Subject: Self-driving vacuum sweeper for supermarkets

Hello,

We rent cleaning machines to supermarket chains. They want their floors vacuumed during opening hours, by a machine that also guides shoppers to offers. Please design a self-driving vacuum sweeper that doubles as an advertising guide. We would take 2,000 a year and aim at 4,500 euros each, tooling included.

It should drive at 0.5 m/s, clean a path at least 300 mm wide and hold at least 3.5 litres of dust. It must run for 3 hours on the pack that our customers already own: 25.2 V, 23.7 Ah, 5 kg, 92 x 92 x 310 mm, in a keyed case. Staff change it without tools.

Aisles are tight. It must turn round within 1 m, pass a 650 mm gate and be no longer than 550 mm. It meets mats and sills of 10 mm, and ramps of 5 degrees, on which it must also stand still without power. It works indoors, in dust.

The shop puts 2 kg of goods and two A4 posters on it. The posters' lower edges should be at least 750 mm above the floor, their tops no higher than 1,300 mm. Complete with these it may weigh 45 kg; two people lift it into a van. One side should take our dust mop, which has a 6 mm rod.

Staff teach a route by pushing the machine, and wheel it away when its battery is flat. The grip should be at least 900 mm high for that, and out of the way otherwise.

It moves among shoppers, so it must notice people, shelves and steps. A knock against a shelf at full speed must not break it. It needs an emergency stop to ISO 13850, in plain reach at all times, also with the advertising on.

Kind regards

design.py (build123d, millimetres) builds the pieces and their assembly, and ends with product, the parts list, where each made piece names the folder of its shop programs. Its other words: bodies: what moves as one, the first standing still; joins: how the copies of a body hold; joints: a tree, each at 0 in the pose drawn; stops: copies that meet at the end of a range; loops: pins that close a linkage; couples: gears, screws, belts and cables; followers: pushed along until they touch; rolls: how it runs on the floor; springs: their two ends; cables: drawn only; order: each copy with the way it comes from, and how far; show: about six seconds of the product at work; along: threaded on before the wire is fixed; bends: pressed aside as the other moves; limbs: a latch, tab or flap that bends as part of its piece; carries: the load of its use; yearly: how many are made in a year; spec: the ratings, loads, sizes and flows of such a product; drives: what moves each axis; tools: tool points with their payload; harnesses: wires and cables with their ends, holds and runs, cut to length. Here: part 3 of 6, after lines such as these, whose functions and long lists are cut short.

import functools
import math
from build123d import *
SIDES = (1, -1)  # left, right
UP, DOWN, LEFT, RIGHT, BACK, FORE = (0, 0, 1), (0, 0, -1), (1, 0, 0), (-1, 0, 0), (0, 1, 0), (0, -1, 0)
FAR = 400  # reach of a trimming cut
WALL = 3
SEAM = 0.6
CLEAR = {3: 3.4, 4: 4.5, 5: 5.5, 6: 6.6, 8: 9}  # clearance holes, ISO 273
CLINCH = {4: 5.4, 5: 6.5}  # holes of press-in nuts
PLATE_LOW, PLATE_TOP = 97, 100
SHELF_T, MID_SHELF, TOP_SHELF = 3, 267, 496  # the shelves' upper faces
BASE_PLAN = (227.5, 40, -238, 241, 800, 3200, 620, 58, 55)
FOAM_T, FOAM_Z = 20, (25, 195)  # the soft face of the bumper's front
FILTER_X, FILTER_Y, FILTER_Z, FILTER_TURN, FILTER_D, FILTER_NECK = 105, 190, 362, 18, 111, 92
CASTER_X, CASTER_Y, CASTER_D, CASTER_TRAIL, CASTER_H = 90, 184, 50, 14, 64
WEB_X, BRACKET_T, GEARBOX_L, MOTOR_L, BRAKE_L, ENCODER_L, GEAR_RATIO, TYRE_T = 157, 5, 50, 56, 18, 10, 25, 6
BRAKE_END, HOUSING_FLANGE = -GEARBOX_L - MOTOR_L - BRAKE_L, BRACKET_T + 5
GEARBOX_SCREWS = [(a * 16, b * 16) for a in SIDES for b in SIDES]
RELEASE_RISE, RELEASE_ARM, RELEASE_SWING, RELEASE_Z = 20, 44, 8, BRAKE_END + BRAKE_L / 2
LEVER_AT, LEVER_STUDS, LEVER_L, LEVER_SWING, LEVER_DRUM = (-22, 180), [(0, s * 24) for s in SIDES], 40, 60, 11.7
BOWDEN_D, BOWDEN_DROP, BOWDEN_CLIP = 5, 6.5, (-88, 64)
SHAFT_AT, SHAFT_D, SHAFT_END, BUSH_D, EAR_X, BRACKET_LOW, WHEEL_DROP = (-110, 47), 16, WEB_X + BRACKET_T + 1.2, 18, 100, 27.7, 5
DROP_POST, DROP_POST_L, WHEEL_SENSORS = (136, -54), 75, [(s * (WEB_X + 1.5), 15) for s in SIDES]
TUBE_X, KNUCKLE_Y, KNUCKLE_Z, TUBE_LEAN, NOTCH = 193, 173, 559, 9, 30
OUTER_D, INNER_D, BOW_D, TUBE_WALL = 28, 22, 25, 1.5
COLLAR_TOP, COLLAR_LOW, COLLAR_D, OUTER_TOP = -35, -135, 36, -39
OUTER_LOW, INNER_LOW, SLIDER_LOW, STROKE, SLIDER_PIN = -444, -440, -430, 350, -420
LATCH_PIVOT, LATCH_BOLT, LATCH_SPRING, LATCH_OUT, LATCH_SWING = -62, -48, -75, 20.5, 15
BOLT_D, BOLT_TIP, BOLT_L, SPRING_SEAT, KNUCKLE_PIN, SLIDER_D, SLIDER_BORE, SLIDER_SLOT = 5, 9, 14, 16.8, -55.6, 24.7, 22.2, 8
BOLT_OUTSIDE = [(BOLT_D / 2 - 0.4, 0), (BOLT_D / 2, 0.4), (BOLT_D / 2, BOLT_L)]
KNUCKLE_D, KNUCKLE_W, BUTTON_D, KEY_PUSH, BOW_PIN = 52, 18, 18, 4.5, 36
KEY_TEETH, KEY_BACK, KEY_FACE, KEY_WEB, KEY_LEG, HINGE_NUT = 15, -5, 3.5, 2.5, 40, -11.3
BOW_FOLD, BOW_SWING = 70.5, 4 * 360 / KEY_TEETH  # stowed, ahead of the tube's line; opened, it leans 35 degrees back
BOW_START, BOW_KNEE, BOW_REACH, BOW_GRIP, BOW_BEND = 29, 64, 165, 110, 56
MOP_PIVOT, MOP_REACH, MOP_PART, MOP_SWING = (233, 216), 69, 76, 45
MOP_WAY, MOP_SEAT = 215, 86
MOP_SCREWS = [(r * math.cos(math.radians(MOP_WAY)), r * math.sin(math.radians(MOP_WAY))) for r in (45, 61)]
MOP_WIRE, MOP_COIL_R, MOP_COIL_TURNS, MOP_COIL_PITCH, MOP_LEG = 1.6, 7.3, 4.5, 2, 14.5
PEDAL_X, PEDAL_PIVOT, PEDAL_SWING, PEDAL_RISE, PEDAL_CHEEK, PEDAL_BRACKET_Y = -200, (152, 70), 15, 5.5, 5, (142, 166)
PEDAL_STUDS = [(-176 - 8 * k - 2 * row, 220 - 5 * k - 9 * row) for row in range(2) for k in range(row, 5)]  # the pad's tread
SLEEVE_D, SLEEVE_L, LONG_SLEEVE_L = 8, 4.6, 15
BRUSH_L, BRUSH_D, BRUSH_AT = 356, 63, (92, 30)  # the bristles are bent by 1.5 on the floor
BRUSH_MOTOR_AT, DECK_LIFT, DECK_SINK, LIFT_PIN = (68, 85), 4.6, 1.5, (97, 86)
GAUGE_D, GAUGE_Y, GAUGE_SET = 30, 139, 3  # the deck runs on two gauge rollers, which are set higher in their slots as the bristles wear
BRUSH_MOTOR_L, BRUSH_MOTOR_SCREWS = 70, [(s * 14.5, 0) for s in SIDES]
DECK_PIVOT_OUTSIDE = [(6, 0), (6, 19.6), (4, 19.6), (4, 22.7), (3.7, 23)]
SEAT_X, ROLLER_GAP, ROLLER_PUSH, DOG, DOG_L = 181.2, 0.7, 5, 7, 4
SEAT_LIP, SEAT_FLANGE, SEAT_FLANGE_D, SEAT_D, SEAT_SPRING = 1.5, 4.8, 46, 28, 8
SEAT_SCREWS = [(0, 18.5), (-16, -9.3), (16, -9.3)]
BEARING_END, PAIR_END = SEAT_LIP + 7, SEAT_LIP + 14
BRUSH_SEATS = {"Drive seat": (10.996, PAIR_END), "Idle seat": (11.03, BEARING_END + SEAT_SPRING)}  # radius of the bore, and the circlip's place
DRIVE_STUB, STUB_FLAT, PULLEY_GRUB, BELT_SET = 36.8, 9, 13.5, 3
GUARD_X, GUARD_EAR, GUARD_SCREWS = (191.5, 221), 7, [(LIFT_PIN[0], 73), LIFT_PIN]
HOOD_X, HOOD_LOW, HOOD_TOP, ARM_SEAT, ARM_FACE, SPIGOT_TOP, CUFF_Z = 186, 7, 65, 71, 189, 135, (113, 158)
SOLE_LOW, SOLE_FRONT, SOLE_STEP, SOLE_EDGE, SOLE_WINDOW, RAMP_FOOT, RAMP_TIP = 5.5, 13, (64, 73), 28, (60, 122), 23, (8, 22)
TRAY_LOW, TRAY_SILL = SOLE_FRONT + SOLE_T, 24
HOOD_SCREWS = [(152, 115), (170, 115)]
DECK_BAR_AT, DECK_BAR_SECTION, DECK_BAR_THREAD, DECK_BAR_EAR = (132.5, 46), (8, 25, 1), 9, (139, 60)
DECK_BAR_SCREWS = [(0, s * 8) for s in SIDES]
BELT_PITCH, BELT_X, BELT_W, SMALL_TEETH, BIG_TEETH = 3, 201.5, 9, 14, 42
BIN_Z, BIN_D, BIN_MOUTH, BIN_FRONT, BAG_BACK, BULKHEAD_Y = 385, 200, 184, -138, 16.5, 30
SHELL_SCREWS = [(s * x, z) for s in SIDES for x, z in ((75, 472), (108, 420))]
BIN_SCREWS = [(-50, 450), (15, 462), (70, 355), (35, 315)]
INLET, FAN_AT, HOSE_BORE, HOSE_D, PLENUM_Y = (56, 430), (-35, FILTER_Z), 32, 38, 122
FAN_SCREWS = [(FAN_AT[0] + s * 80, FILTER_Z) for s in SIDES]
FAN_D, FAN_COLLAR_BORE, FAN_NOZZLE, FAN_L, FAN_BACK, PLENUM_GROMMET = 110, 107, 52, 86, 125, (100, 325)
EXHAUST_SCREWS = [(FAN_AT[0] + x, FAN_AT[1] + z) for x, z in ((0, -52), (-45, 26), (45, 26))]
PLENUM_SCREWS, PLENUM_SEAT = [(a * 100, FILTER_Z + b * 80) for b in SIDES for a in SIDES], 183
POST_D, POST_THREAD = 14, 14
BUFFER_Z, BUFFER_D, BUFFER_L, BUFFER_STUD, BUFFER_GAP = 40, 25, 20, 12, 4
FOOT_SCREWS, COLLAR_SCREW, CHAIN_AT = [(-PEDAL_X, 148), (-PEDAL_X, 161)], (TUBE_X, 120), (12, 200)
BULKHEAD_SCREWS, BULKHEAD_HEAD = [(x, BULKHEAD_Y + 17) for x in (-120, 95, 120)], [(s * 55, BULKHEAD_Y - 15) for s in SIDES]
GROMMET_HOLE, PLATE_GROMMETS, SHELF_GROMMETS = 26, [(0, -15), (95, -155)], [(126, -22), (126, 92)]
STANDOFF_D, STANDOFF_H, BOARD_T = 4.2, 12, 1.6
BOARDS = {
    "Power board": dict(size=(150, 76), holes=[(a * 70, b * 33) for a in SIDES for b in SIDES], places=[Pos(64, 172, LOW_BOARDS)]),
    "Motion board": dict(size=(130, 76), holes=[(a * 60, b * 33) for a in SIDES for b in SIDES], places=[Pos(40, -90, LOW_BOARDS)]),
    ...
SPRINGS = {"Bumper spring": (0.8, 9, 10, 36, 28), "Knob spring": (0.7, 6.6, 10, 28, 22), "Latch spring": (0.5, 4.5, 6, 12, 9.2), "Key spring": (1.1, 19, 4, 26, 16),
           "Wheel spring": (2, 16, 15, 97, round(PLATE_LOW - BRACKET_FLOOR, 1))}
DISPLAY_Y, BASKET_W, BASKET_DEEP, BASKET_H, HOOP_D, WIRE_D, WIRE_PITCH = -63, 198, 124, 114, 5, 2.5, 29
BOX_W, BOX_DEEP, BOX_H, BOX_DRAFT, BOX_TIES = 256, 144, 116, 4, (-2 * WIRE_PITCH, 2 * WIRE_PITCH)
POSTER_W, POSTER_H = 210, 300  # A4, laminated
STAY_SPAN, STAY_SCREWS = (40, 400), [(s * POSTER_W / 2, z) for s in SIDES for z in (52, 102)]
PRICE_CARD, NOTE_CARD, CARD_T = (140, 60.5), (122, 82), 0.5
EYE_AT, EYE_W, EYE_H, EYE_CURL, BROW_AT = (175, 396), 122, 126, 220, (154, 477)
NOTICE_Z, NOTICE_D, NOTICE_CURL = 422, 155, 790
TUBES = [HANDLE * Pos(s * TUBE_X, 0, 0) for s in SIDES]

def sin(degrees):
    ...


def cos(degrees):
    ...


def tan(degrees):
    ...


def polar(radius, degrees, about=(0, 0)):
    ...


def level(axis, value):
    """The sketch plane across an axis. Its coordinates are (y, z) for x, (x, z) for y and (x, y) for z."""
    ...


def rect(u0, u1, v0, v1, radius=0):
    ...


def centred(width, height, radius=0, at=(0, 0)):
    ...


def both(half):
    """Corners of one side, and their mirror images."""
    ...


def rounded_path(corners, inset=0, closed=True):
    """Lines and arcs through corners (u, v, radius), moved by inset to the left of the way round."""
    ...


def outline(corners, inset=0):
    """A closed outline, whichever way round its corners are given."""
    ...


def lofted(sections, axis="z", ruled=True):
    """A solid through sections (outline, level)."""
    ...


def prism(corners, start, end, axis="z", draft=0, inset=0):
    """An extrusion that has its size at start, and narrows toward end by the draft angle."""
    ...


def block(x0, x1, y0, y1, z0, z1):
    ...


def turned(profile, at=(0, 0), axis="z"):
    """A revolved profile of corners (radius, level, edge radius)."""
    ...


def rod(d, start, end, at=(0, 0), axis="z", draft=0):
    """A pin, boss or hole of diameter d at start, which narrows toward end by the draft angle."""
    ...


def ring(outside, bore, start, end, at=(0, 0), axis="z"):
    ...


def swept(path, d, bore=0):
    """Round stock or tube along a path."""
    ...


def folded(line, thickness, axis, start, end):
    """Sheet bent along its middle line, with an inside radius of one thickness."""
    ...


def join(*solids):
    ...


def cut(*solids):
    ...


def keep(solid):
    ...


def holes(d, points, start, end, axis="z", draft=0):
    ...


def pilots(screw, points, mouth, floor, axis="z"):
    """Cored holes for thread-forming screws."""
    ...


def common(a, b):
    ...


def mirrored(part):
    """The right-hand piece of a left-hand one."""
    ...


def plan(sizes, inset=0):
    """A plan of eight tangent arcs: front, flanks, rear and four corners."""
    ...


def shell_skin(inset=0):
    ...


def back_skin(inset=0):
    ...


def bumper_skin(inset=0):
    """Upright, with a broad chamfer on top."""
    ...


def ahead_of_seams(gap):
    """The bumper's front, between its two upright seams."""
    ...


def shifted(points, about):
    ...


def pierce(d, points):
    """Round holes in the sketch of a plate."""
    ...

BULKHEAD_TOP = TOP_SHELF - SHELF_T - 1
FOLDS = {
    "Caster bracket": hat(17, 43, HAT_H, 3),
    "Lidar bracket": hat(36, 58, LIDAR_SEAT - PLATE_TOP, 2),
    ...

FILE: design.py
@functools.cache
def deck_arm():
    """A side plate of the deck. It arches over the wheel's axle, and carries the hood, a seat of the roller and a gauge roller."""
    (y, z), low, neck = SHAFT_AT, HOOD_LOW + 0.5, ARM_SEAT - 7
    side = [(y - 10, z - 10, 7), (y + 10, z - 10, 8), (-41, 67, 6), (-33, 88, 16), (4, 88, 16), (16, 60, 10), (60, 50, 10), (SOLE_STEP[0] + 0.5, TRAY_LOW + 0.5), (SOLE_STEP[1] + 0.5, low),
            (GAUGE_Y + 9, low, 4), (GAUGE_Y + 9, 26, 4), (DECK_BAR_EAR[0], 35), (*DECK_BAR_EAR, 4), (124, DECK_BAR_EAR[1]), (124, neck), (105, neck),
            (105, 96, 5), (50, 98), (0, 110, 30), (-42, 110, 30), (y - 10, z + 8, 8)]
    with BuildPart() as arm:
        add(folded(*FOLDS["Motor arm"], 108, 124))
        join(prism(side, HOOD_X, ARM_FACE, "x"))
        holes(CLEAR[4], HOOD_SCREWS, ARM_SEAT - 1, ARM_SEAT + 4)
        for d, places in ((8.2, [SHAFT_AT]), (CLINCH[5], GUARD_SCREWS), (SEAT_D + 0.2, [BRUSH_AT]), (CLEAR[3], shifted(SEAT_SCREWS, BRUSH_AT))):
            holes(d, places, HOOD_X - 1, ARM_FACE + 1, "x")
        holes(CLEAR[4], shifted(DECK_BAR_SCREWS, DECK_BAR_AT), HOOD_X - 1, ARM_FACE + 1, "x")
        cut(prism(centred(5.3, 5.3 + GAUGE_SET, 2.6, (GAUGE_Y, (GAUGE_D + GAUGE_SET) / 2)), HOOD_X - 1, ARM_FACE + 1, "x"))
    return arm.part


def make_motor_arm():
    """The motor slides in its three slots to tighten the belt."""
    way = math.degrees(math.atan2(BRUSH_MOTOR_AT[1] - BRUSH_AT[1], BRUSH_MOTOR_AT[0] - BRUSH_AT[0]))
    with BuildPart() as arm:
        add(deck_arm())
        with BuildSketch(level("x", HOOD_X)):
            for d, places in ((13.3, [BRUSH_MOTOR_AT]), (CLEAR[3], shifted(BRUSH_MOTOR_SCREWS, BRUSH_MOTOR_AT))):
                with Locations(*places):
                    SlotCenterToCenter(BELT_SET, d, rotation=way)
        extrude(amount=ARM_FACE - HOOD_X, mode=Mode.SUBTRACT)
    return arm.part


def make_lift_arm():
    return mirrored(deck_arm())


def make_deck_bar():
    """Ties the two side plates together behind the hood, so that the pedal lifts the motor's end of the deck with its own."""
    with BuildPart() as bar:
        with BuildSketch():
            RectangleRounded(*DECK_BAR_SECTION)
        extrude(amount=HOOD_X, both=True)
        for s in SIDES:
            holes(4, DECK_BAR_SCREWS, s * HOOD_X, s * (HOOD_X - DECK_BAR_THREAD))
    return bar.part


def make_deck_pivot():
    with BuildPart() as pivot:
        add(turned([(2.65, 0), *DECK_PIVOT_OUTSIDE, (2.65, DECK_PIVOT_OUTSIDE[-1][1])]))
    return pivot.part


def sleeve_outside(length):
    return [(SLEEVE_D / 2, 0), (SLEEVE_D / 2, length - 0.3), (SLEEVE_D / 2 - 0.3, length)]


def sleeve(length):
    with BuildPart() as bush:
        add(turned([(2.65, 0), *sleeve_outside(length), (2.65, length)]))
    return bush.part


def make_pivot_sleeve():
    """The mop arm turns on it."""
    return sleeve(SLEEVE_L)


def make_long_sleeve():
    """The pedal and the gauge rollers each turn on one, and one is the deck's lift pin."""
    return sleeve(LONG_SLEEVE_L)


def make_brush_core():
    """An extrusion with four channels for brush strips and a square bore. Pushed toward its sprung seat, it leaves the drive's dog and swings out."""
    with BuildPart() as core:
        with BuildSketch():
            Circle(7.5)
            Rectangle(26, 7)
            Rectangle(7, 26)
            with PolarLocations(11, 4):
                Rectangle(7, 3, mode=Mode.SUBTRACT)
            Rectangle(DOG + 0.3, DOG + 0.3, rotation=45, mode=Mode.SUBTRACT)
        extrude(amount=BRUSH_L / 2, both=True)
    return core.part


def stub_outside(drives):
    """A nose that enters the core, a collar on which the core bears, and the seat of its 608 bearings."""
    face, nose = (-ROLLER_GAP, 4.8) if drives else (-ROLLER_GAP - ROLLER_PUSH, DOG / 2)
    tail = [(4.005, PAIR_END), (3.99, PAIR_END + 0.5), (3.99, DRIVE_STUB - 0.5), (3.5, DRIVE_STUB)] if drives else [(4.005, BEARING_END - 0.5), (3.5, BEARING_END)]
    return [(2.8, face - DOG_L), (nose, face - DOG_L + 1), (nose, face), (6, face), (6, SEAT_LIP), (4.005, SEAT_LIP), *tail]


def about_axis(outside):
    return turned([(0, outside[0][1]), *outside, (0, outside[-1][1])])


def make_idle_stub():
    with BuildPart() as stub:
        add(about_axis(stub_outside(drives=False)))
    return stub.part


def make_drive_stub():
    """Its nose is milled square, and its tail has a flat for the pulley's set screw."""
    with BuildPart() as stub:
        add(about_axis(stub_outside(drives=True)))
        cut(*(Rot(0, 0, a) * block(-6, 6, DOG / 2, 6, -10, -ROLLER_GAP) for a in range(0, 360, 90)))
        cut(block(-5, 5, -5, -3.5, DRIVE_STUB - STUB_FLAT, DRIVE_STUB))
    return stub.part


def seat_profiles(name):
    """The outside and the bore of a roller's seat, each from the outer end."""
    r, clip = BRUSH_SEATS[name]
    end = clip + 2.7
    return ([(SEAT_D / 2 - 0.5, end), (SEAT_D / 2, end - 0.5), (SEAT_D / 2, SEAT_FLANGE), (SEAT_FLANGE_D / 2, SEAT_FLANGE), (SEAT_FLANGE_D / 2, 0)],
            [(r + 0.4, end), (r, end - 0.4), (r, SEAT_LIP), (9, SEAT_LIP), (9, 0)])


def brush_seat(name):
    """Holds 608 bearings and a DIN 472 circlip. It is piloted in a side plate of the deck, and screwed to it by its flange, which keeps hair out."""
    (outside, bore), clip = seat_profiles(name), BRUSH_SEATS[name][1]
    with BuildPart() as seat:
        add(turned(outside + bore[::-1]))
        cut(ring(23, 21, clip, clip + 1.1))
        holes(3, SEAT_SCREWS, 0, SEAT_FLANGE)
    return seat.part


def make_drive_seat():
    """Two bearings hold the pulley square against the belt's pull."""
    return brush_seat("Drive seat")


def make_idle_seat():
    """Its bearing slides against a wave spring."""
    return brush_seat("Idle seat")


def belt_outline(extra, at_motor=0):
    """The hull of the two pulleys, in (y, z), grown by extra and by so much more at the motor."""
    (a, ra), (b, rb) = ((Vector(*at), pulley_radius(teeth) + extra + more) for at, teeth, more in ((BRUSH_MOTOR_AT, SMALL_TEETH, at_motor), (BRUSH_AT, BIG_TEETH, 0)))
    along = (b - a).normalized()
    n, m = (along.rotate(Axis.Z, s * math.degrees(math.acos((ra - rb) / (b - a).length))) for s in SIDES)
    return Wire([Edge.make_three_point_arc(a + n * ra, a - along * ra, a + m * ra), Edge.make_line(a + m * ra, b + m * rb),
                 Edge.make_three_point_arc(b + m * rb, b + along * rb, b + n * rb), Edge.make_line(b + n * rb, a + n * ra)])


def pulley_radius(teeth):
    """HTD 3M: the tips lie 0.38 under the pitch circle."""
    return teeth * BELT_PITCH / 2 / math.pi - 0.38


def guard_body(inset=0):
    return lofted([(belt_outline(4.3 - inset, BELT_SET / 2), GUARD_X[0] - inset), (belt_outline(4 - inset, BELT_SET / 2), GUARD_X[1] - inset)], "x")


def make_belt_guard():
    with BuildPart() as guard:
        add(guard_body())
        join(prism([(74, 92), (LIFT_PIN[0] + GUARD_EAR, 92, 4), (LIFT_PIN[0] + GUARD_EAR, 66, 4), (84, 66)], GUARD_X[0], GUARD_X[0] + 2, "x"))
        cut(guard_body(1.5))
        join(*(rod(10, GUARD_X[0], ARM_FACE, p, "x", draft=1) for p in GUARD_SCREWS))
        holes(CLEAR[5], GUARD_SCREWS, GUARD_X[0] + 3, HOOD_X, "x", draft=-1)
    return guard.part


def pedal_pad(inset=0):
    corners, low = [(-158, 233, 6), (-216, 219, 45), (-231, 142, 6), (-214, 142, 4), (-214, 173, 1), (-191, 173, 4)], PEDAL_PIVOT[1] - 8
    return lofted([(outline(corners, inset), low - inset), (outline(corners, inset + 0.6), low + 12 - inset / 2), (outline(corners, 3.5 + inset / 10), low + 16 - inset)])


def pedal_arm(inset=0):
    """A channel, open below. Its nose meets the base plate at full stroke, and its heel when the deck hangs free."""
    (y, z), rise = PEDAL_PIVOT, PLATE_LOW - PEDAL_PIVOT[1]
    nose, heel = ([(y + arm * cos(a) - rise * sin(a), z + arm * sin(a) + rise * cos(a)) for arm in arms] for a, arms in ((PEDAL_SWING, (-28, -20)), (-PEDAL_RISE, (18, 26))))
    side = [(112, z - 18), (113, z + 12), *nose, (136, z + 16), (168, z + 17), *heel, (192, z + 6), (193, z - 18)]
    return common(prism(side, -FAR, 0, "x", inset=inset), prism(centred(LONG_SLEEVE_L - 0.3, 2 * FAR, at=(PEDAL_X, 0)), z - 8 - inset, FAR / 2, draft=0.55, inset=inset))


def make_pedal():
    """It floats with the deck. A foot on the pad lifts the whole sole 16 clear, to free the brush from a rug or a cord."""
    low, top = PEDAL_PIVOT[1] - 8, LIFT_PIN[1] - SLEEVE_D / 2
    with BuildPart() as pedal:
        add(pedal_pad())
        join(pedal_arm(), prism(rect(PEDAL_X + 1, PEDAL_X + 4.4, LIFT_PIN[0] - 12, 114.5), low, top, draft=0.55))  # the finger lies under the lift pin
        ribs = prism(rect(PEDAL_X - 7, PEDAL_X + 7, PEDAL_PIVOT[0], 191.7), low - WALL, top, draft=-0.6)  # the arm's walls run on under the pad
        cut(pedal_pad(WALL).cut(ribs), pedal_arm(WALL))
        join(*(rod(3.5, low + 15.5, low + 16.7, at, draft=10) for at in PEDAL_STUDS))
        holes(SLEEVE_D + 0.2, [PEDAL_PIVOT], PEDAL_X - 9, PEDAL_X + 9, "x")
    return pedal.part


def pedal_channel():
    half, low = LONG_SLEEVE_L / 2, PEDAL_PIVOT[1] - 8
    return both([(half, PLATE_LOW - PEDAL_CHEEK), (half, low), (half + PEDAL_CHEEK, low), (half + PEDAL_CHEEK, PLATE_LOW)])


def make_pedal_bracket():
    """A length of channel along z, whose two cheeks carry the pedal's pivot."""
    with BuildPart() as bracket:
        add(prism(pedal_channel(), *PEDAL_BRACKET_Y))
        holes(4, [(0, v) for _, v in FOOT_SCREWS], PLATE_LOW - PEDAL_CHEEK, PLATE_LOW, "y")
        holes(5, [PEDAL_PIVOT[::-1]], 0, FAR, "x")
        holes(5.2, [PEDAL_PIVOT[::-1]], 0, -FAR, "x")
    return bracket.part


# ---------------------------------------------------------------- Air path

def bin_body(inset=0):
    r = BIN_D / 2 + WALL - inset
    return turned([(0, BIN_FRONT - inset), (r, BIN_FRONT - inset), (r - 3, BULKHEAD_Y - inset, 6 - inset), (0, BULKHEAD_Y - inset)], (0, BIN_Z), "y")


def make_bin():
    back = BULKHEAD_Y - WALL
    with BuildPart() as chamber:
        add(bin_body())
        join(rod(BIN_D + 14, BIN_FRONT, BIN_FRONT + WALL, (0, BIN_Z), "y"))
        join(*(rod(20, BIN_FRONT, BIN_FRONT + WALL, p, "y") for p in SHELL_SCREWS))
        join(*(rod(8.5, BIN_FRONT, BIN_FRONT + 12, p, "y", draft=1) for p in SHELL_SCREWS))
        cut(bin_body(WALL))
        join(*(rod(HOSE_BORE, back + 1, end, INLET, "y", draft=0.6) for end in (back - 22, back + 24)))  # the bag and the hose push on here
        join(*(rod(8.5, back + 1, BAG_BACK + 0.5, p, "y", draft=1) for p in BIN_SCREWS + EXHAUST_SCREWS))
        rib = prism(rect(24, 46, -0.9, 0.9), -1, back - BAG_BACK - 0.5, draft=1)  # ribs keep the bag off the guard
        join(*(level("y", back) * Pos(*FAN_AT) * Rot(0, 0, a) * rib for a in range(0, 360, 60)))
        nozzle, mouth = FAN_NOZZLE / 2, BULKHEAD_Y + 2 + WALL  # reaches through the bulkhead to the fan's gasket
        join(turned([(nozzle - 3, back + 1), (nozzle, back + 1), (nozzle - 0.1, mouth), (nozzle - 2.9, mouth)], FAN_AT, "y"))
        holes(HOSE_BORE - 4, [INLET], back - 23, back + 25, "y", draft=0.6)
        holes(11, [FAN_AT, *(polar(14, a, FAN_AT) for a in range(0, 360, 60))], back - 1, BULKHEAD_Y + 1, "y")  # guard before the fan
        pilots(3.9, BIN_SCREWS + EXHAUST_SCREWS, BULKHEAD_Y, BAG_BACK + 1.9, "y")
        pilots(3.9, SHELL_SCREWS, BIN_FRONT, BIN_FRONT + 11, "y")
    return chamber.part


def foam_ring(outside, bore, thickness):
    with BuildPart() as seal:
        with BuildSketch():
            Circle(outside / 2)
            Circle(bore / 2, mode=Mode.SUBTRACT)
        extrude(amount=thickness)
    return seal.part


def make_bin_gasket():
    return foam_ring(BIN_D + 10, BIN_D - 2, 3)


def make_fan_gasket():
    return foam_ring(FAN_NOZZLE + 12, FAN_NOZZLE - 8, 6)


def make_filter_seal():
    """Shuts the bayonet's gaps and windows, and is the spring that keeps the lugs behind their ramps."""
    return foam_ring(FILTER_D - 6, FILTER_NECK - 2, 4)


def make_fan_pad():
    return foam_ring(36, 14, 3)


def make_fan_collar():
    return foam_ring(FAN_D + 20, FAN_COLLAR_BORE, 44)


def make_bulkhead():
    y, foot = BULKHEAD_Y + 1, MID_SHELF + 1
    with BuildPart() as wall:
        add(folded(*FOLDS["Bulkhead"], -130, 130))
        keep(prism(both([(130, 200), (130, 380, 20), (75, 474), (75, TOP_SHELF)]), 0, 100, "y"))
        holes(FAN_NOZZLE + 1, [FAN_AT], y - 2, y + 2, "y")
        holes(HOSE_BORE + 1, [INLET], y - 2, y + 2, "y")
        holes(CLEAR[4], BIN_SCREWS + EXHAUST_SCREWS, y - 2, y + 2, "y")
        holes(CLINCH[4], BULKHEAD_HEAD, BULKHEAD_TOP - 2, BULKHEAD_TOP + 2)
        holes(CLEAR[4], BULKHEAD_SCREWS, foot - 2, foot + 2)
        holes(11, PLENUM_SCREWS[2:], y - 2, y + 2, "y")  # a long driver reaches the rear shell's lower screws
    return wall.part


def plenum(inset=0):
    return prism(centred(330, 146, 50, (0, FILTER_Z)), PLENUM_Y + inset, 260, "y", draft=-1, inset=inset)


def exhaust_body(inset=0):
    return plenum(inset).fuse(rod(FAN_D + 25 - 2 * inset, BULKHEAD_Y + 2 + inset, PLENUM_Y + 10, FAN_AT, "y", draft=-1))


def plenum_cups(d, start):
    return [rod(d, start, 220, p, "y", draft=-1) for p in PLENUM_SCREWS]


def make_exhaust_housing():
    """Holds the fan, and leads its air to the two filters. Four screws in cups round its rim draw the rear shell onto the seal."""
    floor = BULKHEAD_Y + 2 + WALL
    with BuildPart() as housing:
        add(exhaust_body())
        join(*plenum_cups(14.4, PLENUM_SEAT - WALL))
        cut(exhaust_body(WALL), *plenum_cups(8.8, PLENUM_SEAT))
        holes(CLEAR[4], PLENUM_SCREWS, PLENUM_SEAT - WALL - 1, PLENUM_SEAT + 1, "y")
        keep(back_skin(2 * WALL))
        join(*(rod(8.5, PLENUM_Y + 1, end, p, "y", draft=1) for p in FAN_SCREWS for end in (PLENUM_Y - 7, FAN_BACK + 3)))
        holes(FAN_NOZZLE + 1, [FAN_AT], floor - 5, floor + 1, "y")
        holes(GROMMET_HOLE, [PLENUM_GROMMET], PLENUM_Y - 1, PLENUM_Y + 4, "y")
        holes(CLEAR[4], EXHAUST_SCREWS, floor - WALL, floor + 2, "y", draft=-1)
        pilots(3.9, FAN_SCREWS, FAN_BACK + 3, PLENUM_Y - 5, "y")
    return housing.part


def make_fan_strap():
    with BuildPart() as strap:
        with BuildSketch():
            RectangleRounded(176, 36, 8)
            pierce(CLEAR[4], shifted(FAN_SCREWS, (-FAN_AT[0], -FAN_AT[1])))
            pierce(14, [(0, 0)])
        extrude(amount=3)
    return strap.part


def board(name):
    """A bare circuit board."""
    with BuildPart() as laminate:
        with BuildSketch():
            RectangleRounded(*BOARDS[name]["size"], 2)
            pierce(3.2, BOARDS[name]["holes"])
        extrude(amount=BOARD_T)
    return laminate.part


def make_power_board():
    return board("Power board")


def make_motion_board():
    return board("Motion board")


def make_driver_board():
    return board("Driver board")


def make_top_board():
    return board("Top board")


def make_light_board():
    return board("Light board")


# ---------------------------------------------------------------- Push handle: x points outward

def make_outer_tube():
    with BuildPart() as tube:
        add(ring(OUTER_D, OUTER_D - 2 * TUBE_WALL, OUTER_LOW, OUTER_TOP))
        holes(BOLT_D + 0.3, [(0, LATCH_BOLT)], 0, 20, "x")
        holes(4.5, [(0, KNUCKLE_PIN)], 0, 20, "x")  # the knuckle's pin is driven through here
    return tube.part


def make_tube_foot():
    """A cup that hangs in the stay by its flange, and carries the outer tube."""
    r, flange = OUTER_D / 2, OUTER_LOW + 9
    with BuildPart() as foot:
        add(turned([(0, OUTER_LOW - 2), (r + 1.95, OUTER_LOW - 2, 1), (r + 2.1, flange), (r + 5, flange), (r + 5, flange + 2.5), (r + 1.3, flange + 2.5),
                    (r + 0.2, flange + 1), (r + 0.1, OUTER_LOW), (0, OUTER_LOW)]))
    return foot.part


def make_inner_tube():
    with BuildPart() as tube:
        add(ring(INNER_D, INNER_D - 2 * TUBE_WALL, INNER_LOW, COLLAR_TOP))
        holes(BOLT_D + 0.5, [(0, LATCH_BOLT), (0, LATCH_BOLT - STROKE)], 0, 20, "x")
        holes(4, [(0, KNUCKLE_PIN), (0, SLIDER_PIN)], -20, 20, "x")
    return tube.part


def make_tube_slider():
    """Guides the inner tube, and stops under the collar's lip at full stroke. The latch's bolt rides on the tube, down the open slot and into its hole."""
    with BuildPart() as slider:
        add(ring(SLIDER_D, SLIDER_BORE, SLIDER_LOW, OUTER_TOP - STROKE))
        with BuildSketch(level("x", 0)):
            SlotCenterPoint((0, OUTER_TOP - STROKE), (0, LATCH_BOLT - STROKE), SLIDER_SLOT)
        extrude(amount=SLIDER_D, mode=Mode.SUBTRACT)
        holes(4, [(0, SLIDER_PIN)], -20, 20, "x")
    return slider.part


def collar_lug(height, inset=0):
    """Screws to the top shelf."""
    shelf = TUBES[0].inverse() * block(0, FAR, 0, FAR, TOP_SHELF, TOP_SHELF + height)
    return common(prism(rect(-8, 8, -51, -8, 4), -75, -45, draft=1, inset=inset), shelf)


@functools.cache
def make_left_collar():
    r, bore, lip = COLLAR_D / 2, OUTER_D / 2 - 0.02, INNER_D / 2 + 0.15
    screw = (TUBES[0].inverse() * Pos(*COLLAR_SCREW, TOP_SHELF + 2)).position
    with BuildPart() as collar:
        add(turned([(0, COLLAR_LOW), (r - 0.75, COLLAR_LOW, 1), (r, LATCH_PIVOT), (r - 0.3, COLLAR_TOP, 1.5), (0, COLLAR_TOP)]))
        join(collar_lug(5))
        holes(CLEAR[5] + 0.5, [(0, screw.Y)], screw.Z - 4, screw.Z + 5, draft=-1)
        join(*(prism(rect(15, LATCH_OUT + 2.6, -7.8, 7.8), LATCH_PIVOT, LATCH_PIVOT + s * 2.6, draft=1) for s in SIDES))
        cut(turned([(0, COLLAR_LOW), (bore + 0.9, COLLAR_LOW), (bore, OUTER_TOP - 3), (bore, OUTER_TOP), (lip, OUTER_TOP), (lip, COLLAR_TOP - 1), (lip + 0.5, COLLAR_TOP), (0, COLLAR_TOP)]))
        cut(prism(centred(INNER_D + 3.4, 5.4, 1), OUTER_TOP, COLLAR_TOP, draft=0.6))  # the ends of the knuckle's pin pass the lip here
        holes(BOLT_D + 0.2, [(0, LATCH_BOLT)], 0, 20, "x")  # guides the bolt, and takes its load up or down
        holes(4.5, [(0, KNUCKLE_PIN)], 0, 20, "x")
        holes(5.5, [(0, LATCH_SPRING)], SPRING_SEAT, 20, "x")
        holes(2, [(LATCH_OUT, LATCH_PIVOT)], -10, 10, "y")
    return collar.part


def make_right_collar():
    return mirrored(make_left_collar())


def latch_body(inset=0):
    wedge = [(0, -40), (24.8, -40), (31, -85), (0, -85)]
    return common(prism(wedge, -20, 20, "y", inset=inset), prism(rect(-10, 10, -83, -42, 4), 12, 40, "x", draft=1, inset=inset))


def under_latch():
    """The latch's rim lies on the collar at its top when shut, and at its bottom when pressed."""
    r = COLLAR_D / 2
    return prism([(0, 0), (r - 0.15, 0), (r - 0.15, -46), (r + 0.1, LATCH_PIVOT), (r - 0.3 + 60 * tan(LATCH_SWING), LATCH_PIVOT - 60), (0, LATCH_PIVOT - 60)], -50, 50, "y")


def latch_holes(start, end):
    """The running hole of the pivot pin, and the slot of the bolt's cross pin."""
    return [rod(2.2, start, end, (LATCH_OUT, LATCH_PIVOT), "y"), prism(centred(2.2, 3, 1.05, (LATCH_OUT, LATCH_BOLT + 0.25)), start, end, "y")]


def make_tube_latch():
    """A rocker: pressed at the bottom, it draws the bolt out of the inner tube."""
    with BuildPart() as latch:
        add(latch_body())
        cut(latch_body(1.8))
        join(common(rod(5.5, 26, 35, (0, LATCH_SPRING), "x", draft=-1), latch_body(1)))
        join(rod(3, 26, 24.5, (0, LATCH_SPRING), "x"))
        cut(under_latch(), *latch_holes(-12, 12))
    return latch.part


def make_latch_bolt():
    """Slides square to the tube, so a pull or push on the handle only shears it, and doesn't turn the rocker."""
    with BuildPart() as bolt:
        add(about_axis(BOLT_OUTSIDE))
        holes(2, [(0, LATCH_OUT - BOLT_TIP)], -BOLT_D, BOLT_D, "y")
    return bolt.part


def key_teeth():
    pitch = 360 / KEY_TEETH
    return [polar(r, 90 + k * pitch + a) for k in range(KEY_TEETH) for r, a in ((15.3, -6.5), (17.8, -4.5), (17.8, 4.5), (15.3, 6.5))]


def key_ring(floor):
    """The ring inside a knuckle half, splined for the lock key as far as floor."""
    way = math.copysign(1, floor)
    wall = turned([(15.8, way * 0.3), (20, way * 0.3), (20.2, way * 16), (15.6, way * 16)], axis="x")
    return wall.cut(prism(key_teeth(), floor, 0, "x", draft=-0.55, inset=-0.12))


def two_arcs(tube, span):
    """The upper and the lower part of a tube about x, each over an angle."""
    wedge = prism([(0, 0), polar(30, 90 - span / 2), (0, 40), polar(30, 90 + span / 2)], 0, 25, "x", draft=0.55)
    return [common(tube, Rot(a, 0, 0) * wedge) for a in (0, 180)]


def button_well():
    return rod(BUTTON_D + 0.3, KEY_FACE + WALL, 20, axis="x", draft=-0.55)


def knuckle_drum(way, start):
    r = KNUCKLE_D / 2
    return turned([(0, start), (r, start), (r - 0.4, way * KNUCKLE_W, 3), (0, way * KNUCKLE_W)], axis="x")


def knuckle_core(head):
    """The hollow of a knuckle's spigot."""
    return rod(17.8, 70, KNUCKLE_D / 2 - 1.3, draft=0.6) if head else rod(14.8, -90, 2 - KNUCKLE_D / 2, draft=0.6)

@functools.cache
def make_left_knuckle():
    """The inner half, on the sliding tube."""
    with BuildPart() as half:
        add(knuckle_drum(-1, 0))
        join(rod(INNER_D, -20, COLLAR_TOP), rod(26, COLLAR_TOP + 2.5, COLLAR_TOP), rod(INNER_D - 2 * TUBE_WALL - 0.3, COLLAR_TOP, KNUCKLE_PIN - 7))
        cut(rod(KNUCKLE_D + 0.8, 0, 20, axis="x", draft=-1))
        ends = [Rot(a, 0, 0) * Pos(0, -s * 1.5, 0) for a, s in ((BOW_FOLD, 1), (BOW_FOLD - BOW_SWING, -1))]
        gap = common(ends[0] * block(-1, 6, 0, 60, -60, 60), ends[1] * block(-1, 6, -60, 0, -60, 60))  # the bow's stops
        join(turned([(21, 0), (23.65, 0), (23.6, 4.5), (23.2, 5), (21, 5)], axis="x").cut(gap))
        cut(rod(44.2, 5, WALL - KNUCKLE_W, axis="x", draft=0.6))
        seat = WALL - KNUCKLE_W  # the hinge's nut lies in a hexagon pocket, and a post leads the bolt to it
        join(key_ring(KEY_BACK - KEY_PUSH), turned([(0, seat - 1), (7.7, seat - 1), (7.55, HINGE_NUT + WALL), (4.9, HINGE_NUT + WALL), (4.7, KEY_FACE - 0.1), (0, KEY_FACE - 0.1)], axis="x"))
        cut(prism([polar(4.1 / cos(30), a) for a in range(0, 360, 60)], HINGE_NUT, -20, "x", draft=-0.6), rod(5.2, seat - 1, KEY_FACE, axis="x", draft=-0.55))
        cut(knuckle_core(False))
        holes(4, [(0, KNUCKLE_PIN)], -12, 12, "x")
        holes(BOLT_D + 0.5, [(0, LATCH_BOLT)], 0, 12, "x")
    return half.part


def make_right_knuckle():
    return mirrored(make_left_knuckle())


@functools.cache
def make_left_bow_end():
    """The outer half, on the bow."""
    with BuildPart() as half:
        add(knuckle_drum(1, 0.2))
        join(rod(BOW_D, 20, BOW_START), rod(BOW_D - 2 * TUBE_WALL - 0.3, BOW_START, BOW_START + 14))
        cut(rod(KNUCKLE_D + 0.8, 0.2, -20, axis="x", draft=-1), rod(47.6, 0, KNUCKLE_W - WALL, axis="x", draft=0.6))
        join(Rot(-BOW_FOLD, 0, 0) * key_ring(KNUCKLE_W - 2), prism(rect(-1.5, 1.5, 21.3, 24.5), 0.2, 16, "x", draft=-0.5))
        join(rod(BUTTON_D + 4.6, KEY_FACE, 16, axis="x", draft=-0.6))
        cut(knuckle_core(True), button_well())
        cut(*(Rot(BOW_SWING / 2 - BOW_FOLD, 0, 0) * arc for arc in two_arcs(ring(14.8, 10.2, 0, 10, axis="x"), BOW_SWING + KEY_LEG + 6)))  # the key's legs pass
        holes(5.3, [(0, 0)], 0, 10, "x")
        holes(4, [(0, BOW_PIN)], -15, 15, "x")
    return half.part


def make_right_bow_end():
    return mirrored(make_left_bow_end())


def make_lock_key():
    """A toothed cup in the splines of both knuckle halves. The button, on its two legs, pushes it into the inner one."""
    with BuildPart() as key:
        add(prism(key_teeth(), KEY_BACK, KEY_FACE, "x", draft=0.55))
        cut(rod(26.6, KEY_BACK, KEY_FACE - KEY_WEB, axis="x", draft=1), rod(10.4, KEY_BACK, KEY_FACE, axis="x"))
        join(*two_arcs(turned([(5.35, 3), (7.1, 3), (6.9, 22), (5.55, 22)], axis="x"), KEY_LEG))
    return key.part


def make_lock_button():
    r = BUTTON_D / 2
    with BuildPart() as button:
        add(turned([(0, 22), (6.97, 22), (7.05, 14), (r, 14), (r - 0.1, 24, 2), (0, 24)], axis="x"))
    return button.part


def bow_corners():
    return both([(TUBE_X, BOW_START), (TUBE_X, BOW_KNEE, BOW_BEND), (BOW_GRIP, BOW_REACH, BOW_BEND)])


def make_bow():
    with BuildPart() as bow:
        add(swept(Plane.XZ * rounded_path(bow_corners(), closed=False), BOW_D, BOW_D - 2 * TUBE_WALL))
        for s in SIDES:
            holes(4, [(0, BOW_PIN)], s * (TUBE_X + 20), s * (TUBE_X - 20), "x")
    return bow.part


# ---------------------------------------------------------------- Mop holder, about its pivot

def mop_bracket_body(inset=0):
    pod = turned([(0, MOP_PART - inset), (24.5 - inset, MOP_PART - inset), (24 - inset, 106 - inset, 4 - inset), (0, 106 - inset)])
    tongue = prism(rect(0, 71, -17, 17, 8), MOP_PART - inset, PLATE_LOW - inset, draft=1, inset=inset)
    cover = lofted([(Pos(*MOP_PIVOT).inverse() * plan(BASE_PLAN, -gap - inset), z) for gap, z in ((SEAM, 60), (SEAM + 0.6, 110))])
    saddle = Rot(0, 0, MOP_WAY) * prism(both([(24.3 - inset, MOP_PART - inset), (23.8 - inset, 106 - inset, 4 - inset)]), 0, 40, "x")  # runs the pod into the cover's corner
    return pod.fuse(Rot(0, 0, MOP_WAY) * tongue, saddle.cut(cover))


def make_mop_bracket():
    with BuildPart() as bracket:
        add(mop_bracket_body())
        cut(mop_bracket_body(WALL))
        ribs = [prism(rect(15, 24, -13.1, -11.1), MOP_PART + 0.5, 104, draft=-0.5), prism(rect(8, 24, 8.15, 10), 83, 104, draft=-0.5),
                Rot(0, 0, MOP_SWING) * prism(rect(15.5, 24, -8.1, -6.1), MOP_PART + 0.5, 104, draft=-0.5)]  # stops and the spring's seat
        join(rod(11, MOP_PART, 104, draft=-0.7), *(common(rib, rod(45, 0, 110)) for rib in ribs))
        cut(rod(6, MOP_PART, MOP_PART + 8), rod(5.8, MOP_PART, 103, draft=0.6))
        holes(CLEAR[4], MOP_SCREWS, PLATE_LOW - 4, PLATE_TOP)
    return bracket.part


def mop_arm_body(inset=0):
    low, top = MOP_PART - 18 - inset, MOP_PART - 0.2 - 1.4 * inset
    beam = prism(rect(0, MOP_REACH, -13, 13), low, top, draft=1, inset=inset)
    return beam.fuse(rod(46 - 2 * inset, low, top, draft=1), rod(40 - 2 * inset, low, MOP_SEAT - inset, (MOP_REACH, 0), draft=1))


def make_mop_arm():
    with BuildPart() as arm:
        add(mop_arm_body())
        cut(mop_arm_body(WALL))
        join(prism(rect(8, 17.5, -11.1, -8.1), MOP_PART - 0.2, 82, draft=0.5))  # meets the stops and the spring
        holes(8.2, [(0, 0)], 60, 80)
        holes(CLEAR[5], [(MOP_REACH, 0)], 70, 90)
    return arm.part


def mop_cap_body(inset=0):
    return turned([(0, -inset), (24 - inset, -inset), (23.6 - inset, 13 - inset, 4 - inset), (0, 13 - inset)])


def mop_cap_notch():
    return prism([(6.5, -1), (7, 5.5, 2.5), (13, 5.5, 2.5), (13.5, -1)], -60, 60, "x")


def make_mop_cap():
    """Clamps the mop's 6 mm rod in its notches."""
    with BuildPart() as cap:
        add(mop_cap_body())
        cut(mop_cap_body(2.5))
        join(rod(10, 0, 12, draft=-1), turned([(16.5, 0), (18, 0), (18.2, 12), (16.3, 12)]))
        cut(mop_cap_notch())
        holes(CLEAR[5], [(0, 0)], 13, 0, draft=-0.6)
    return cap.part


def mop_spring_path():
    r, rise = MOP_COIL_R, MOP_COIL_TURNS * MOP_COIL_PITCH
    coil = Edge.make_helix(MOP_COIL_PITCH, rise, r, lefthand=True).rotate(Axis.Z, -90)
    return Wire([Edge.make_line(coil @ 0 + (MOP_LEG, 0, 0), coil @ 0), coil, Edge.make_line(coil @ 1, coil @ 1 + (MOP_LEG, 0, 0))])


def make_mop_spring():
    with BuildPart() as spring:
        path = mop_spring_path()
        with BuildSketch(Plane(path @ 0, x_dir=UP, z_dir=path % 0)):
            Circle(MOP_WIRE / 2)
        sweep(path=path, is_frenet=True)
    return spring.part


# ---------------------------------------------------------------- Coil springs

def coil_spring(name):
    wire, outer, _, _, fitted = SPRINGS[name]
    with BuildPart() as spring:
        add(ring(outer, outer - 2 * wire, 0, fitted))
    return spring.part


def make_bumper_spring():
    return coil_spring("Bumper spring")


def make_knob_spring():
    return coil_spring("Knob spring")


def make_latch_spring():
    return coil_spring("Latch spring")


def make_key_spring():
    return coil_spring("Key spring")


def make_wheel_spring():
    return coil_spring("Wheel spring")


# ---------------------------------------------------------------- The shop's display

def hoop_corners():
    x, y = (BASKET_W - HOOP_D) / 2, (BASKET_DEEP - HOOP_D) / 2
    return [(0.1, y), (x, y, 8), (x, -y, 8), (-x, -y, 8), (-x, y, 8), (-0.1, y)]


def staple_corners(across, top):
    """A wire of the upturned basket: up one side, over the top and down the other."""
    half = across / 2 - HOOP_D - WIRE_D / 2
    return both([(half, 0.5), (half, top - WIRE_D / 2, 4)])


def make_basket_hoop():
    with BuildPart() as hoop:
        add(swept(rounded_path(hoop_corners(), closed=False), HOOP_D))
    return hoop.part


def make_short_wire():
    with BuildPart() as wire:
        add(swept(rounded_path(staple_corners(BASKET_DEEP, BASKET_H), closed=False), WIRE_D))
    return wire.part


def make_long_wire():
    with BuildPart() as wire:
        add(swept(rounded_path(staple_corners(BASKET_W, BASKET_H - WIRE_D), closed=False), WIRE_D))
    return wire.part


def box_body(inset=0):
    return prism(centred(BOX_W, BOX_DEEP, 10), inset, BOX_H + inset, draft=-BOX_DRAFT, inset=inset)


def box_holes(way):
    """The row of round holes in the front (-1) or rear (1) wall; the rear one has the poster stays' too."""
    row = [(8, ((k - 7) * 15.5, 22)) for k in range(15)]
    stays = [(3.6, (x, z * cos(BOX_DRAFT))) for x, z in STAY_SCREWS] if way > 0 else []
    return [rod(d, way * (BOX_DEEP / 2 - 3), way * (BOX_DEEP / 2 + 40), at, "y") for d, at in row + stays]


def make_goods_box():
    flare = 2 * BOX_H * tan(BOX_DRAFT)
    with BuildPart() as box:
        add(box_body())
        join(prism(centred(BOX_W + flare + 16, BOX_DEEP - 20, 7), BOX_H - 2, BOX_H))  # a grip at each end
        cut(box_body(2), *box_holes(1), *box_holes(-1))
        cut(*(prism(centred(3, 5, 0.5, (x + s * 2.75, WIRE_PITCH)), -1, 3) for x in BOX_TIES for s in SIDES))
    return box.part


def make_poster_stay():
    with BuildPart() as stay:
        with BuildSketch():
            add(Face(outline(rect(-10, 10, *STAY_SPAN))))
            pierce(CLEAR[3], [(0, z) for x, z in STAY_SCREWS if x > 0])
        extrude(amount=2)
    return stay.part


def card(width, height, thickness=CARD_T):
    with BuildPart() as sheet:
        with BuildSketch():
            RectangleRounded(width, height, 2)
        extrude(amount=thickness)
    return sheet.part


def make_poster():
    return card(POSTER_W - 0.4, POSTER_H, 1)


def make_price_card():
    return card(*PRICE_CARD)


def make_note_card():
    return card(*NOTE_CARD)


def eye_face():
    with BuildSketch() as eye:
        Ellipse(EYE_W / 2, EYE_H / 2)
        with Locations((-3, 24)):
            Circle(31, mode=Mode.SUBTRACT)
        with Locations((21, -26)):
            Circle(17, mode=Mode.SUBTRACT)
    return eye.face()


def curled(face, radius):
    """Card curled about the y axis, hollow toward -z."""
    with BuildPart() as sheet:
        extrude(face, 30, both=True)
        keep(ring(2 * (radius + CARD_T), 2 * radius, -FAR, FAR, (0, -radius), "y"))
    return sheet.part


def make_eye():
    return curled(eye_face(), EYE_CURL)


def make_notice():
    return curled(Face(Wire.make_circle(NOTICE_D / 2)), NOTICE_CURL)


def make_eyebrow():
    with BuildPart() as brow:
        with BuildSketch():
            SlotArc(Edge.make_three_point_arc((-21, 4), (0, -2), (21, 4)), 7)
        extrude(amount=CARD_T)
    return brow.part


def on_shell(x, z):
    """The place on the front shell at x and z, with its z axis outward and its x axis level."""
    point, normal = min(shell_skin().find_intersection_points(Axis((x, -FAR, z), BACK)), key=lambda hit: hit[0].Y)
    return Plane(point, x_dir=Vector(UP).cross(normal), z_dir=normal).location


# ---------------------------------------------------------------- Bought parts

def bought(*solids, less=()):
    """A bought part, drawn simply to its outside sizes."""
    with BuildPart() as part:
        join(*solids)
        if less:
            cut(*less)
    return part.part


def port(at, out, row, kind):
    """The hollow of a socket."""
    width, height, deep = {"USB-A": (12.5, 5.1, 12), "USB-C": (8.4, 2.6, 6.5), "JST VH 2": (8.1, 8.7, 7), "JST PH 6": (14, 4.7, 4.5), "Mini-Fit 2x3": (14, 9.8, 9)}[kind]
    return Plane(at, x_dir=row, z_dir=out) * prism(centred(width, height), -deep, 0)


def hexagon(flats, start, end):
    return prism([polar(flats / 2 / cos(30), a) for a in range(0, 360, 60)], start, end)


def make_screw(standard, d, length):
    r = d / 2
    if standard == "ISO4026":
        return bought(rod(d, 0, -length), less=[hexagon(r, 0, -r)])
    if standard == "ISO7050":
        shape = turned([(0, -length), (0.2 * r, -length), (r, 0.8 * d - length), (r, -0.9 * r), (1.9 * r, 0), (0, 0)])
        return bought(shape, less=[prism(centred(*size), -0.4 * d, 0) for size in ((0.8 * d, 0.2 * d), (0.2 * d, 0.8 * d))])
    if standard == "TAPPING":
        shape = turned([(0, -length), (0.2 * r, -length), (r, 0.8 * d - length), (r, 0), (1.9 * r, 0), (1.9 * r, 0.83 * d, 0.4 * d), (0, 0.83 * d)])
        return bought(shape, less=[prism(centred(*size), 0.4 * d, d) for size in ((d, 0.2 * d), (0.2 * d, d))])
    if standard == "ISO4762":
        head, high, key = {4: (3.5, 4, 3), 5: (4.25, 5, 4)}[d]
        crown = [(head, high, 0.1 * d)]
    else:
        head, high, key = {3: (2.85, 1.65, 2), 4: (3.8, 2.2, 2.5), 5: (4.75, 2.75, 3), 6: (5.25, 3.3, 4)}[d]
        crown = [(head, 0.2 * high), (0.8 * head, 0.65 * high), (0.5 * head, high)]
    shape = turned([(0, -length), (0.8 * r, -length), (r, 0.2 * r - length), (r, 0), (head, 0), *crown, (0, high)])
    return bought(shape, less=[hexagon(key, 0.4 * high, high)])


def make_nut(d, flats, height):
    return bought(hexagon(flats, 0, height), less=[rod(d, 0, height)])


def make_lock_nut(d, flats, height, over_all):
    return bought(hexagon(flats, 0, height), rod(0.94 * flats, height, over_all, draft=15), less=[rod(d, 0, over_all)])


def make_press_nut(d):
    """Its body stands on the sheet, and its shank is pressed into the hole."""
    return bought(rod(7.9, 0, 2) if d == 4 else hexagon(8, 0, 4), rod(CLINCH[d], -0.9, 0), less=[rod(d, -1, 4)])


def make_pilot_pin(length):
    """Its knurled collar is pressed flush into the sheet."""
    return bought(about_axis([(3.04, 0), (3.04, 3), (3, 3), (3, length - 3), (2, length)]))


def make_brush_bearing_outer():
    return bought(ring(22, 13, 0, 7), less=[ring(18.5, 12, 1.45, 5.55)])


def make_brush_bearing_inner():
    """With its row of balls, which takes the seat spring's thrust."""
    return bought(ring(12.5, 8, 0, 7), ring(18, 12, 1.5, 5.5))


def make_ring(outside, bore, height):
    """A washer, bearing ring, standoff, felt band or wave spring."""
    return bought(ring(outside, bore, 0, height))


def make_pin(d, length):
    r = d / 2
    return bought(turned([(0, 0), (0.8 * r, 0), (r, 0.2 * r), (r, length - 0.2 * r), (0.8 * r, length), (0, length)]))


def make_circlip(groove, bore, thickness):
    return bought(ring(groove, bore, 0, thickness), less=[block(-3, 3, 0, 20, -1, 2)])


def make_grommet(bore):
    r = GROMMET_HOLE / 2
    return bought(turned([(bore / 2, -2, 0.5), (r, -2), (r + 1, 0), (r, 0), (r, 3), (r + 3, 3), (r + 3, 5, 1), (bore / 2, 5, 1)]))


def stator(d, bore, start, end, shaft):
    """A motor's case with its nine wound teeth, hollow for the rotor."""
    teeth = [Rot(0, 0, a) * block(bore / 2, d / 2 - 1.5, -bore / 9, bore / 9, start + 10, end - 10) for a in range(0, 360, 40)]
    return rod(d, start, end).cut(rod(d - 5, start + 5, end - 5), rod(shaft + 0.1, start, end)).fuse(*teeth)


def make_wheel_motor():
    return bought(stator(52, 27, -GEARBOX_L - MOTOR_L, -GEARBOX_L, 6))


def make_wheel_brake():
    """Springs clamp the rotor's disc; its coil or its stirrup frees it."""
    pivots = [rod(d, s * 22, s * end, (0, RELEASE_Z), "y") for s in SIDES for d, end in ((6, 24.9), (3, 28))]
    return bought(ring(48, 6.1, BRAKE_END, BRAKE_END + BRAKE_L), *pivots, less=[rod(40, BRAKE_END + BRAKE_L - 4, BRAKE_END + BRAKE_L)])


def make_brake_stirrup():
    """Tilted away from the motor, it draws the brake's armature off the disc. The brake's springs bring it back."""
    band = common(ring(54, 50, -3, 3), block(0, FAR, -FAR, FAR, -3, 3))
    ears = [block(-4, 0, s * 25, s * 27, -3, 3) for s in SIDES]
    arm = prism([(26, -4), (RELEASE_ARM + 4, -4, 3.9), (RELEASE_ARM + 4, 4, 3.9), (26, 4)], -1.5, 1.5)
    return bought(band, *ears, arm, less=[rod(3.1, -28, 28, axis="y"), rod(2, -2, 2, (RELEASE_ARM, 0))])


def make_lever_base():
    """Hangs under the base plate. It holds the end of the cable's sheath, and has a detent at each end of the lever's swing."""
    socket = rod(8, -24, 0, (-LEVER_DRUM, -BOWDEN_DROP), "y")
    return bought(prism(centred(16, 62, 7), -3, 0), rod(34, -11, 0), socket, less=[rod(2 * LEVER_DRUM + 0.2, -11, -4), *(rod(CLEAR[5], -3, 0, p) for p in LEVER_STUDS)])


def make_brake_lever():
    """The drum that winds the cable, the arm, and a knob that hangs down to the skirt's edge."""
    knob = turned([(0, -13), (5, -13), (7, -40, 3), (0, -40)], (0, LEVER_L))
    return bought(rod(2 * LEVER_DRUM, -16, -4.1), block(-4, 4, 0, LEVER_L, -16, -13), knob)


def make_cable_clip():
    eye = (0, -BOWDEN_DROP)
    return bought(prism(centred(19, 19, 2), -1.2, 0), block(-2, 2, -4, 4, -BOWDEN_DROP, 0), rod(BOWDEN_D + 2.4, -4, 4, eye, "y"), less=[rod(BOWDEN_D, -4, 4, eye, "y")])


def make_wheel_encoder():
    return bought(rod(44, BRAKE_END, BRAKE_END - ENCODER_L), less=[rod(26, BRAKE_END, BRAKE_END - 5)])


def make_wheel_rotor():
    """Shaft, magnets, brake disc, encoder disc and sun gear."""
    end = -GEARBOX_L - MOTOR_L
    return bought(rod(6, BRAKE_END - 3, -GEARBOX_L + 5), rod(26, end + 10, -GEARBOX_L - 10), rod(38, end - 3.5, end - 0.5), rod(22, BRAKE_END - 3, BRAKE_END - 2),
                  rod(10, -GEARBOX_L + 5, -GEARBOX_L + 17))


def make_wheel_gearbox():
    inside = [rod(38, -GEARBOX_L + 4, -10), rod(8.1, -GEARBOX_L, 3), *(rod(4, 0, -10, p) for p in GEARBOX_SCREWS)]
    return bought(rod(52, -GEARBOX_L, 0), rod(26, 0, 2.5), less=inside)


def make_gearbox_output():
    """Two stages of planets on their carriers, and the shaft with its flat."""
    planets = [rod(13, z, z + 13, polar(12, a)) for z in (-45, -28) for a in (0, 120, 240)]
    return bought(*planets, rod(36, -32.5, -28), rod(36, -15.5, -10.2), rod(8, -11, 23), less=[block(-5, 5, -5, -3.5, 9, 24)])


def make_shaft_bush():
    return bought(ring(24, SHAFT_D + 0.08, 0, 1), ring(BUSH_D + 0.06, SHAFT_D + 0.08, -5, 0))


def make_drop_post():
    """Guides a wheel's spring; the washer on its end stops the drive bracket."""
    return bought(hexagon(8, 0, DROP_POST_L), less=[rod(5, 0, POST_THREAD), rod(5, DROP_POST_L - POST_THREAD, DROP_POST_L)])


def make_buffer():
    return bought(turned([(0, 0), (BUFFER_D / 2, 0), (BUFFER_D / 2, BUFFER_L, 2), (0, BUFFER_L)]), rod(6, -BUFFER_STUD, 0))


def make_bumper_foam():
    """A soft face on the bumper's front, between its two seams."""
    face = common(common(bumper_skin(-FOAM_T), ahead_of_seams(SEAM)), block(-FAR, FAR, -FAR, 0, *FOAM_Z))
    return bought(face, less=[bumper_skin()])


def make_gauge_roller():
    return bought(turned([(SLEEVE_D / 2 + 0.1, 0.5), (GAUGE_D / 2, 0.5, 3), (GAUGE_D / 2, LONG_SLEEVE_L - 0.5, 3), (SLEEVE_D / 2 + 0.1, LONG_SLEEVE_L - 0.5)]))


def make_caster_stem():
    return bought(rod(8, 0, 16), rod(30, 0, -4), rod(10, -4, -9.2), rod(16, -9.2, -11))


def make_caster_fork():
    axle = (CASTER_TRAIL, CASTER_D / 2 - CASTER_H)
    cheek = [(-13, -5), (13, -5), (axle[0] + 10, axle[1] - 7, 7), (axle[0] - 6, axle[1] - 7, 6)]
    cheeks = [prism(cheek, s * 13, s * 15.5, "x") for s in SIDES]
    return bought(rod(41, -4.1, -9.1), *cheeks, rod(6, -17, 17, axle, "x"), less=[rod(10.1, 0, -10)])


def make_caster_wheel():
    r = CASTER_D / 2
    return bought(turned([(3.05, -12.8), (8, -12.8), (9, -11), (r, -11, 5), (r, 11, 5), (9, 11), (8, 12.8), (3.05, 12.8)], axis="x"))


def make_brush_motor():
    return bought(stator(42, 21, -BRUSH_MOTOR_L, 0, 5), ring(13, 5.1, 0, 1.8), rod(30, -BRUSH_MOTOR_L, 1 - BRUSH_MOTOR_L), less=[rod(3, 0, -5, p) for p in BRUSH_MOTOR_SCREWS])


def make_brush_rotor():
    return bought(rod(5, 2 - BRUSH_MOTOR_L, 26), rod(20, 5.2 - BRUSH_MOTOR_L, -5.2), less=[block(-3, 3, -3, -2, 7, 27)])


def make_pulley(teeth, bore, hub):
    r = pulley_radius(teeth)
    grooves = [rod(1.8, -0.5, BELT_W + 0.5, polar(r - 0.3, k * 360 / teeth)) for k in range(teeth)]
    flanges = [rod(2 * r + 3, z, z + 1) for z in (-1.5, BELT_W + 0.5)]
    return bought(rod(2 * r, -0.5, BELT_W + 0.5).cut(*grooves), *flanges, rod(hub, BELT_W, 16.5), less=[rod(bore, -2, 17), rod(3, 0, -hub, (0, PULLEY_GRUB), "y")])


def make_belt():
    return bought(Solid.extrude(level("x", BELT_X) * Face(belt_outline(1.2), [belt_outline(0)]), (BELT_W, 0, 0)))


def make_brush_strip():
    """A steel back with a row of nylon tufts."""
    pitch = BRUSH_L / 30
    tufts = [prism([(12, z - 3.5), (BRUSH_D / 2, z - 5.5), (BRUSH_D / 2, z + 5.5), (12, z + 3.5)], -1.2, 1.2, "y") for z in ((k - 14.5) * pitch for k in range(30))]
    return bought(block(7.5, 13, -1.5, 1.5, -BRUSH_L / 2, BRUSH_L / 2), *tufts)
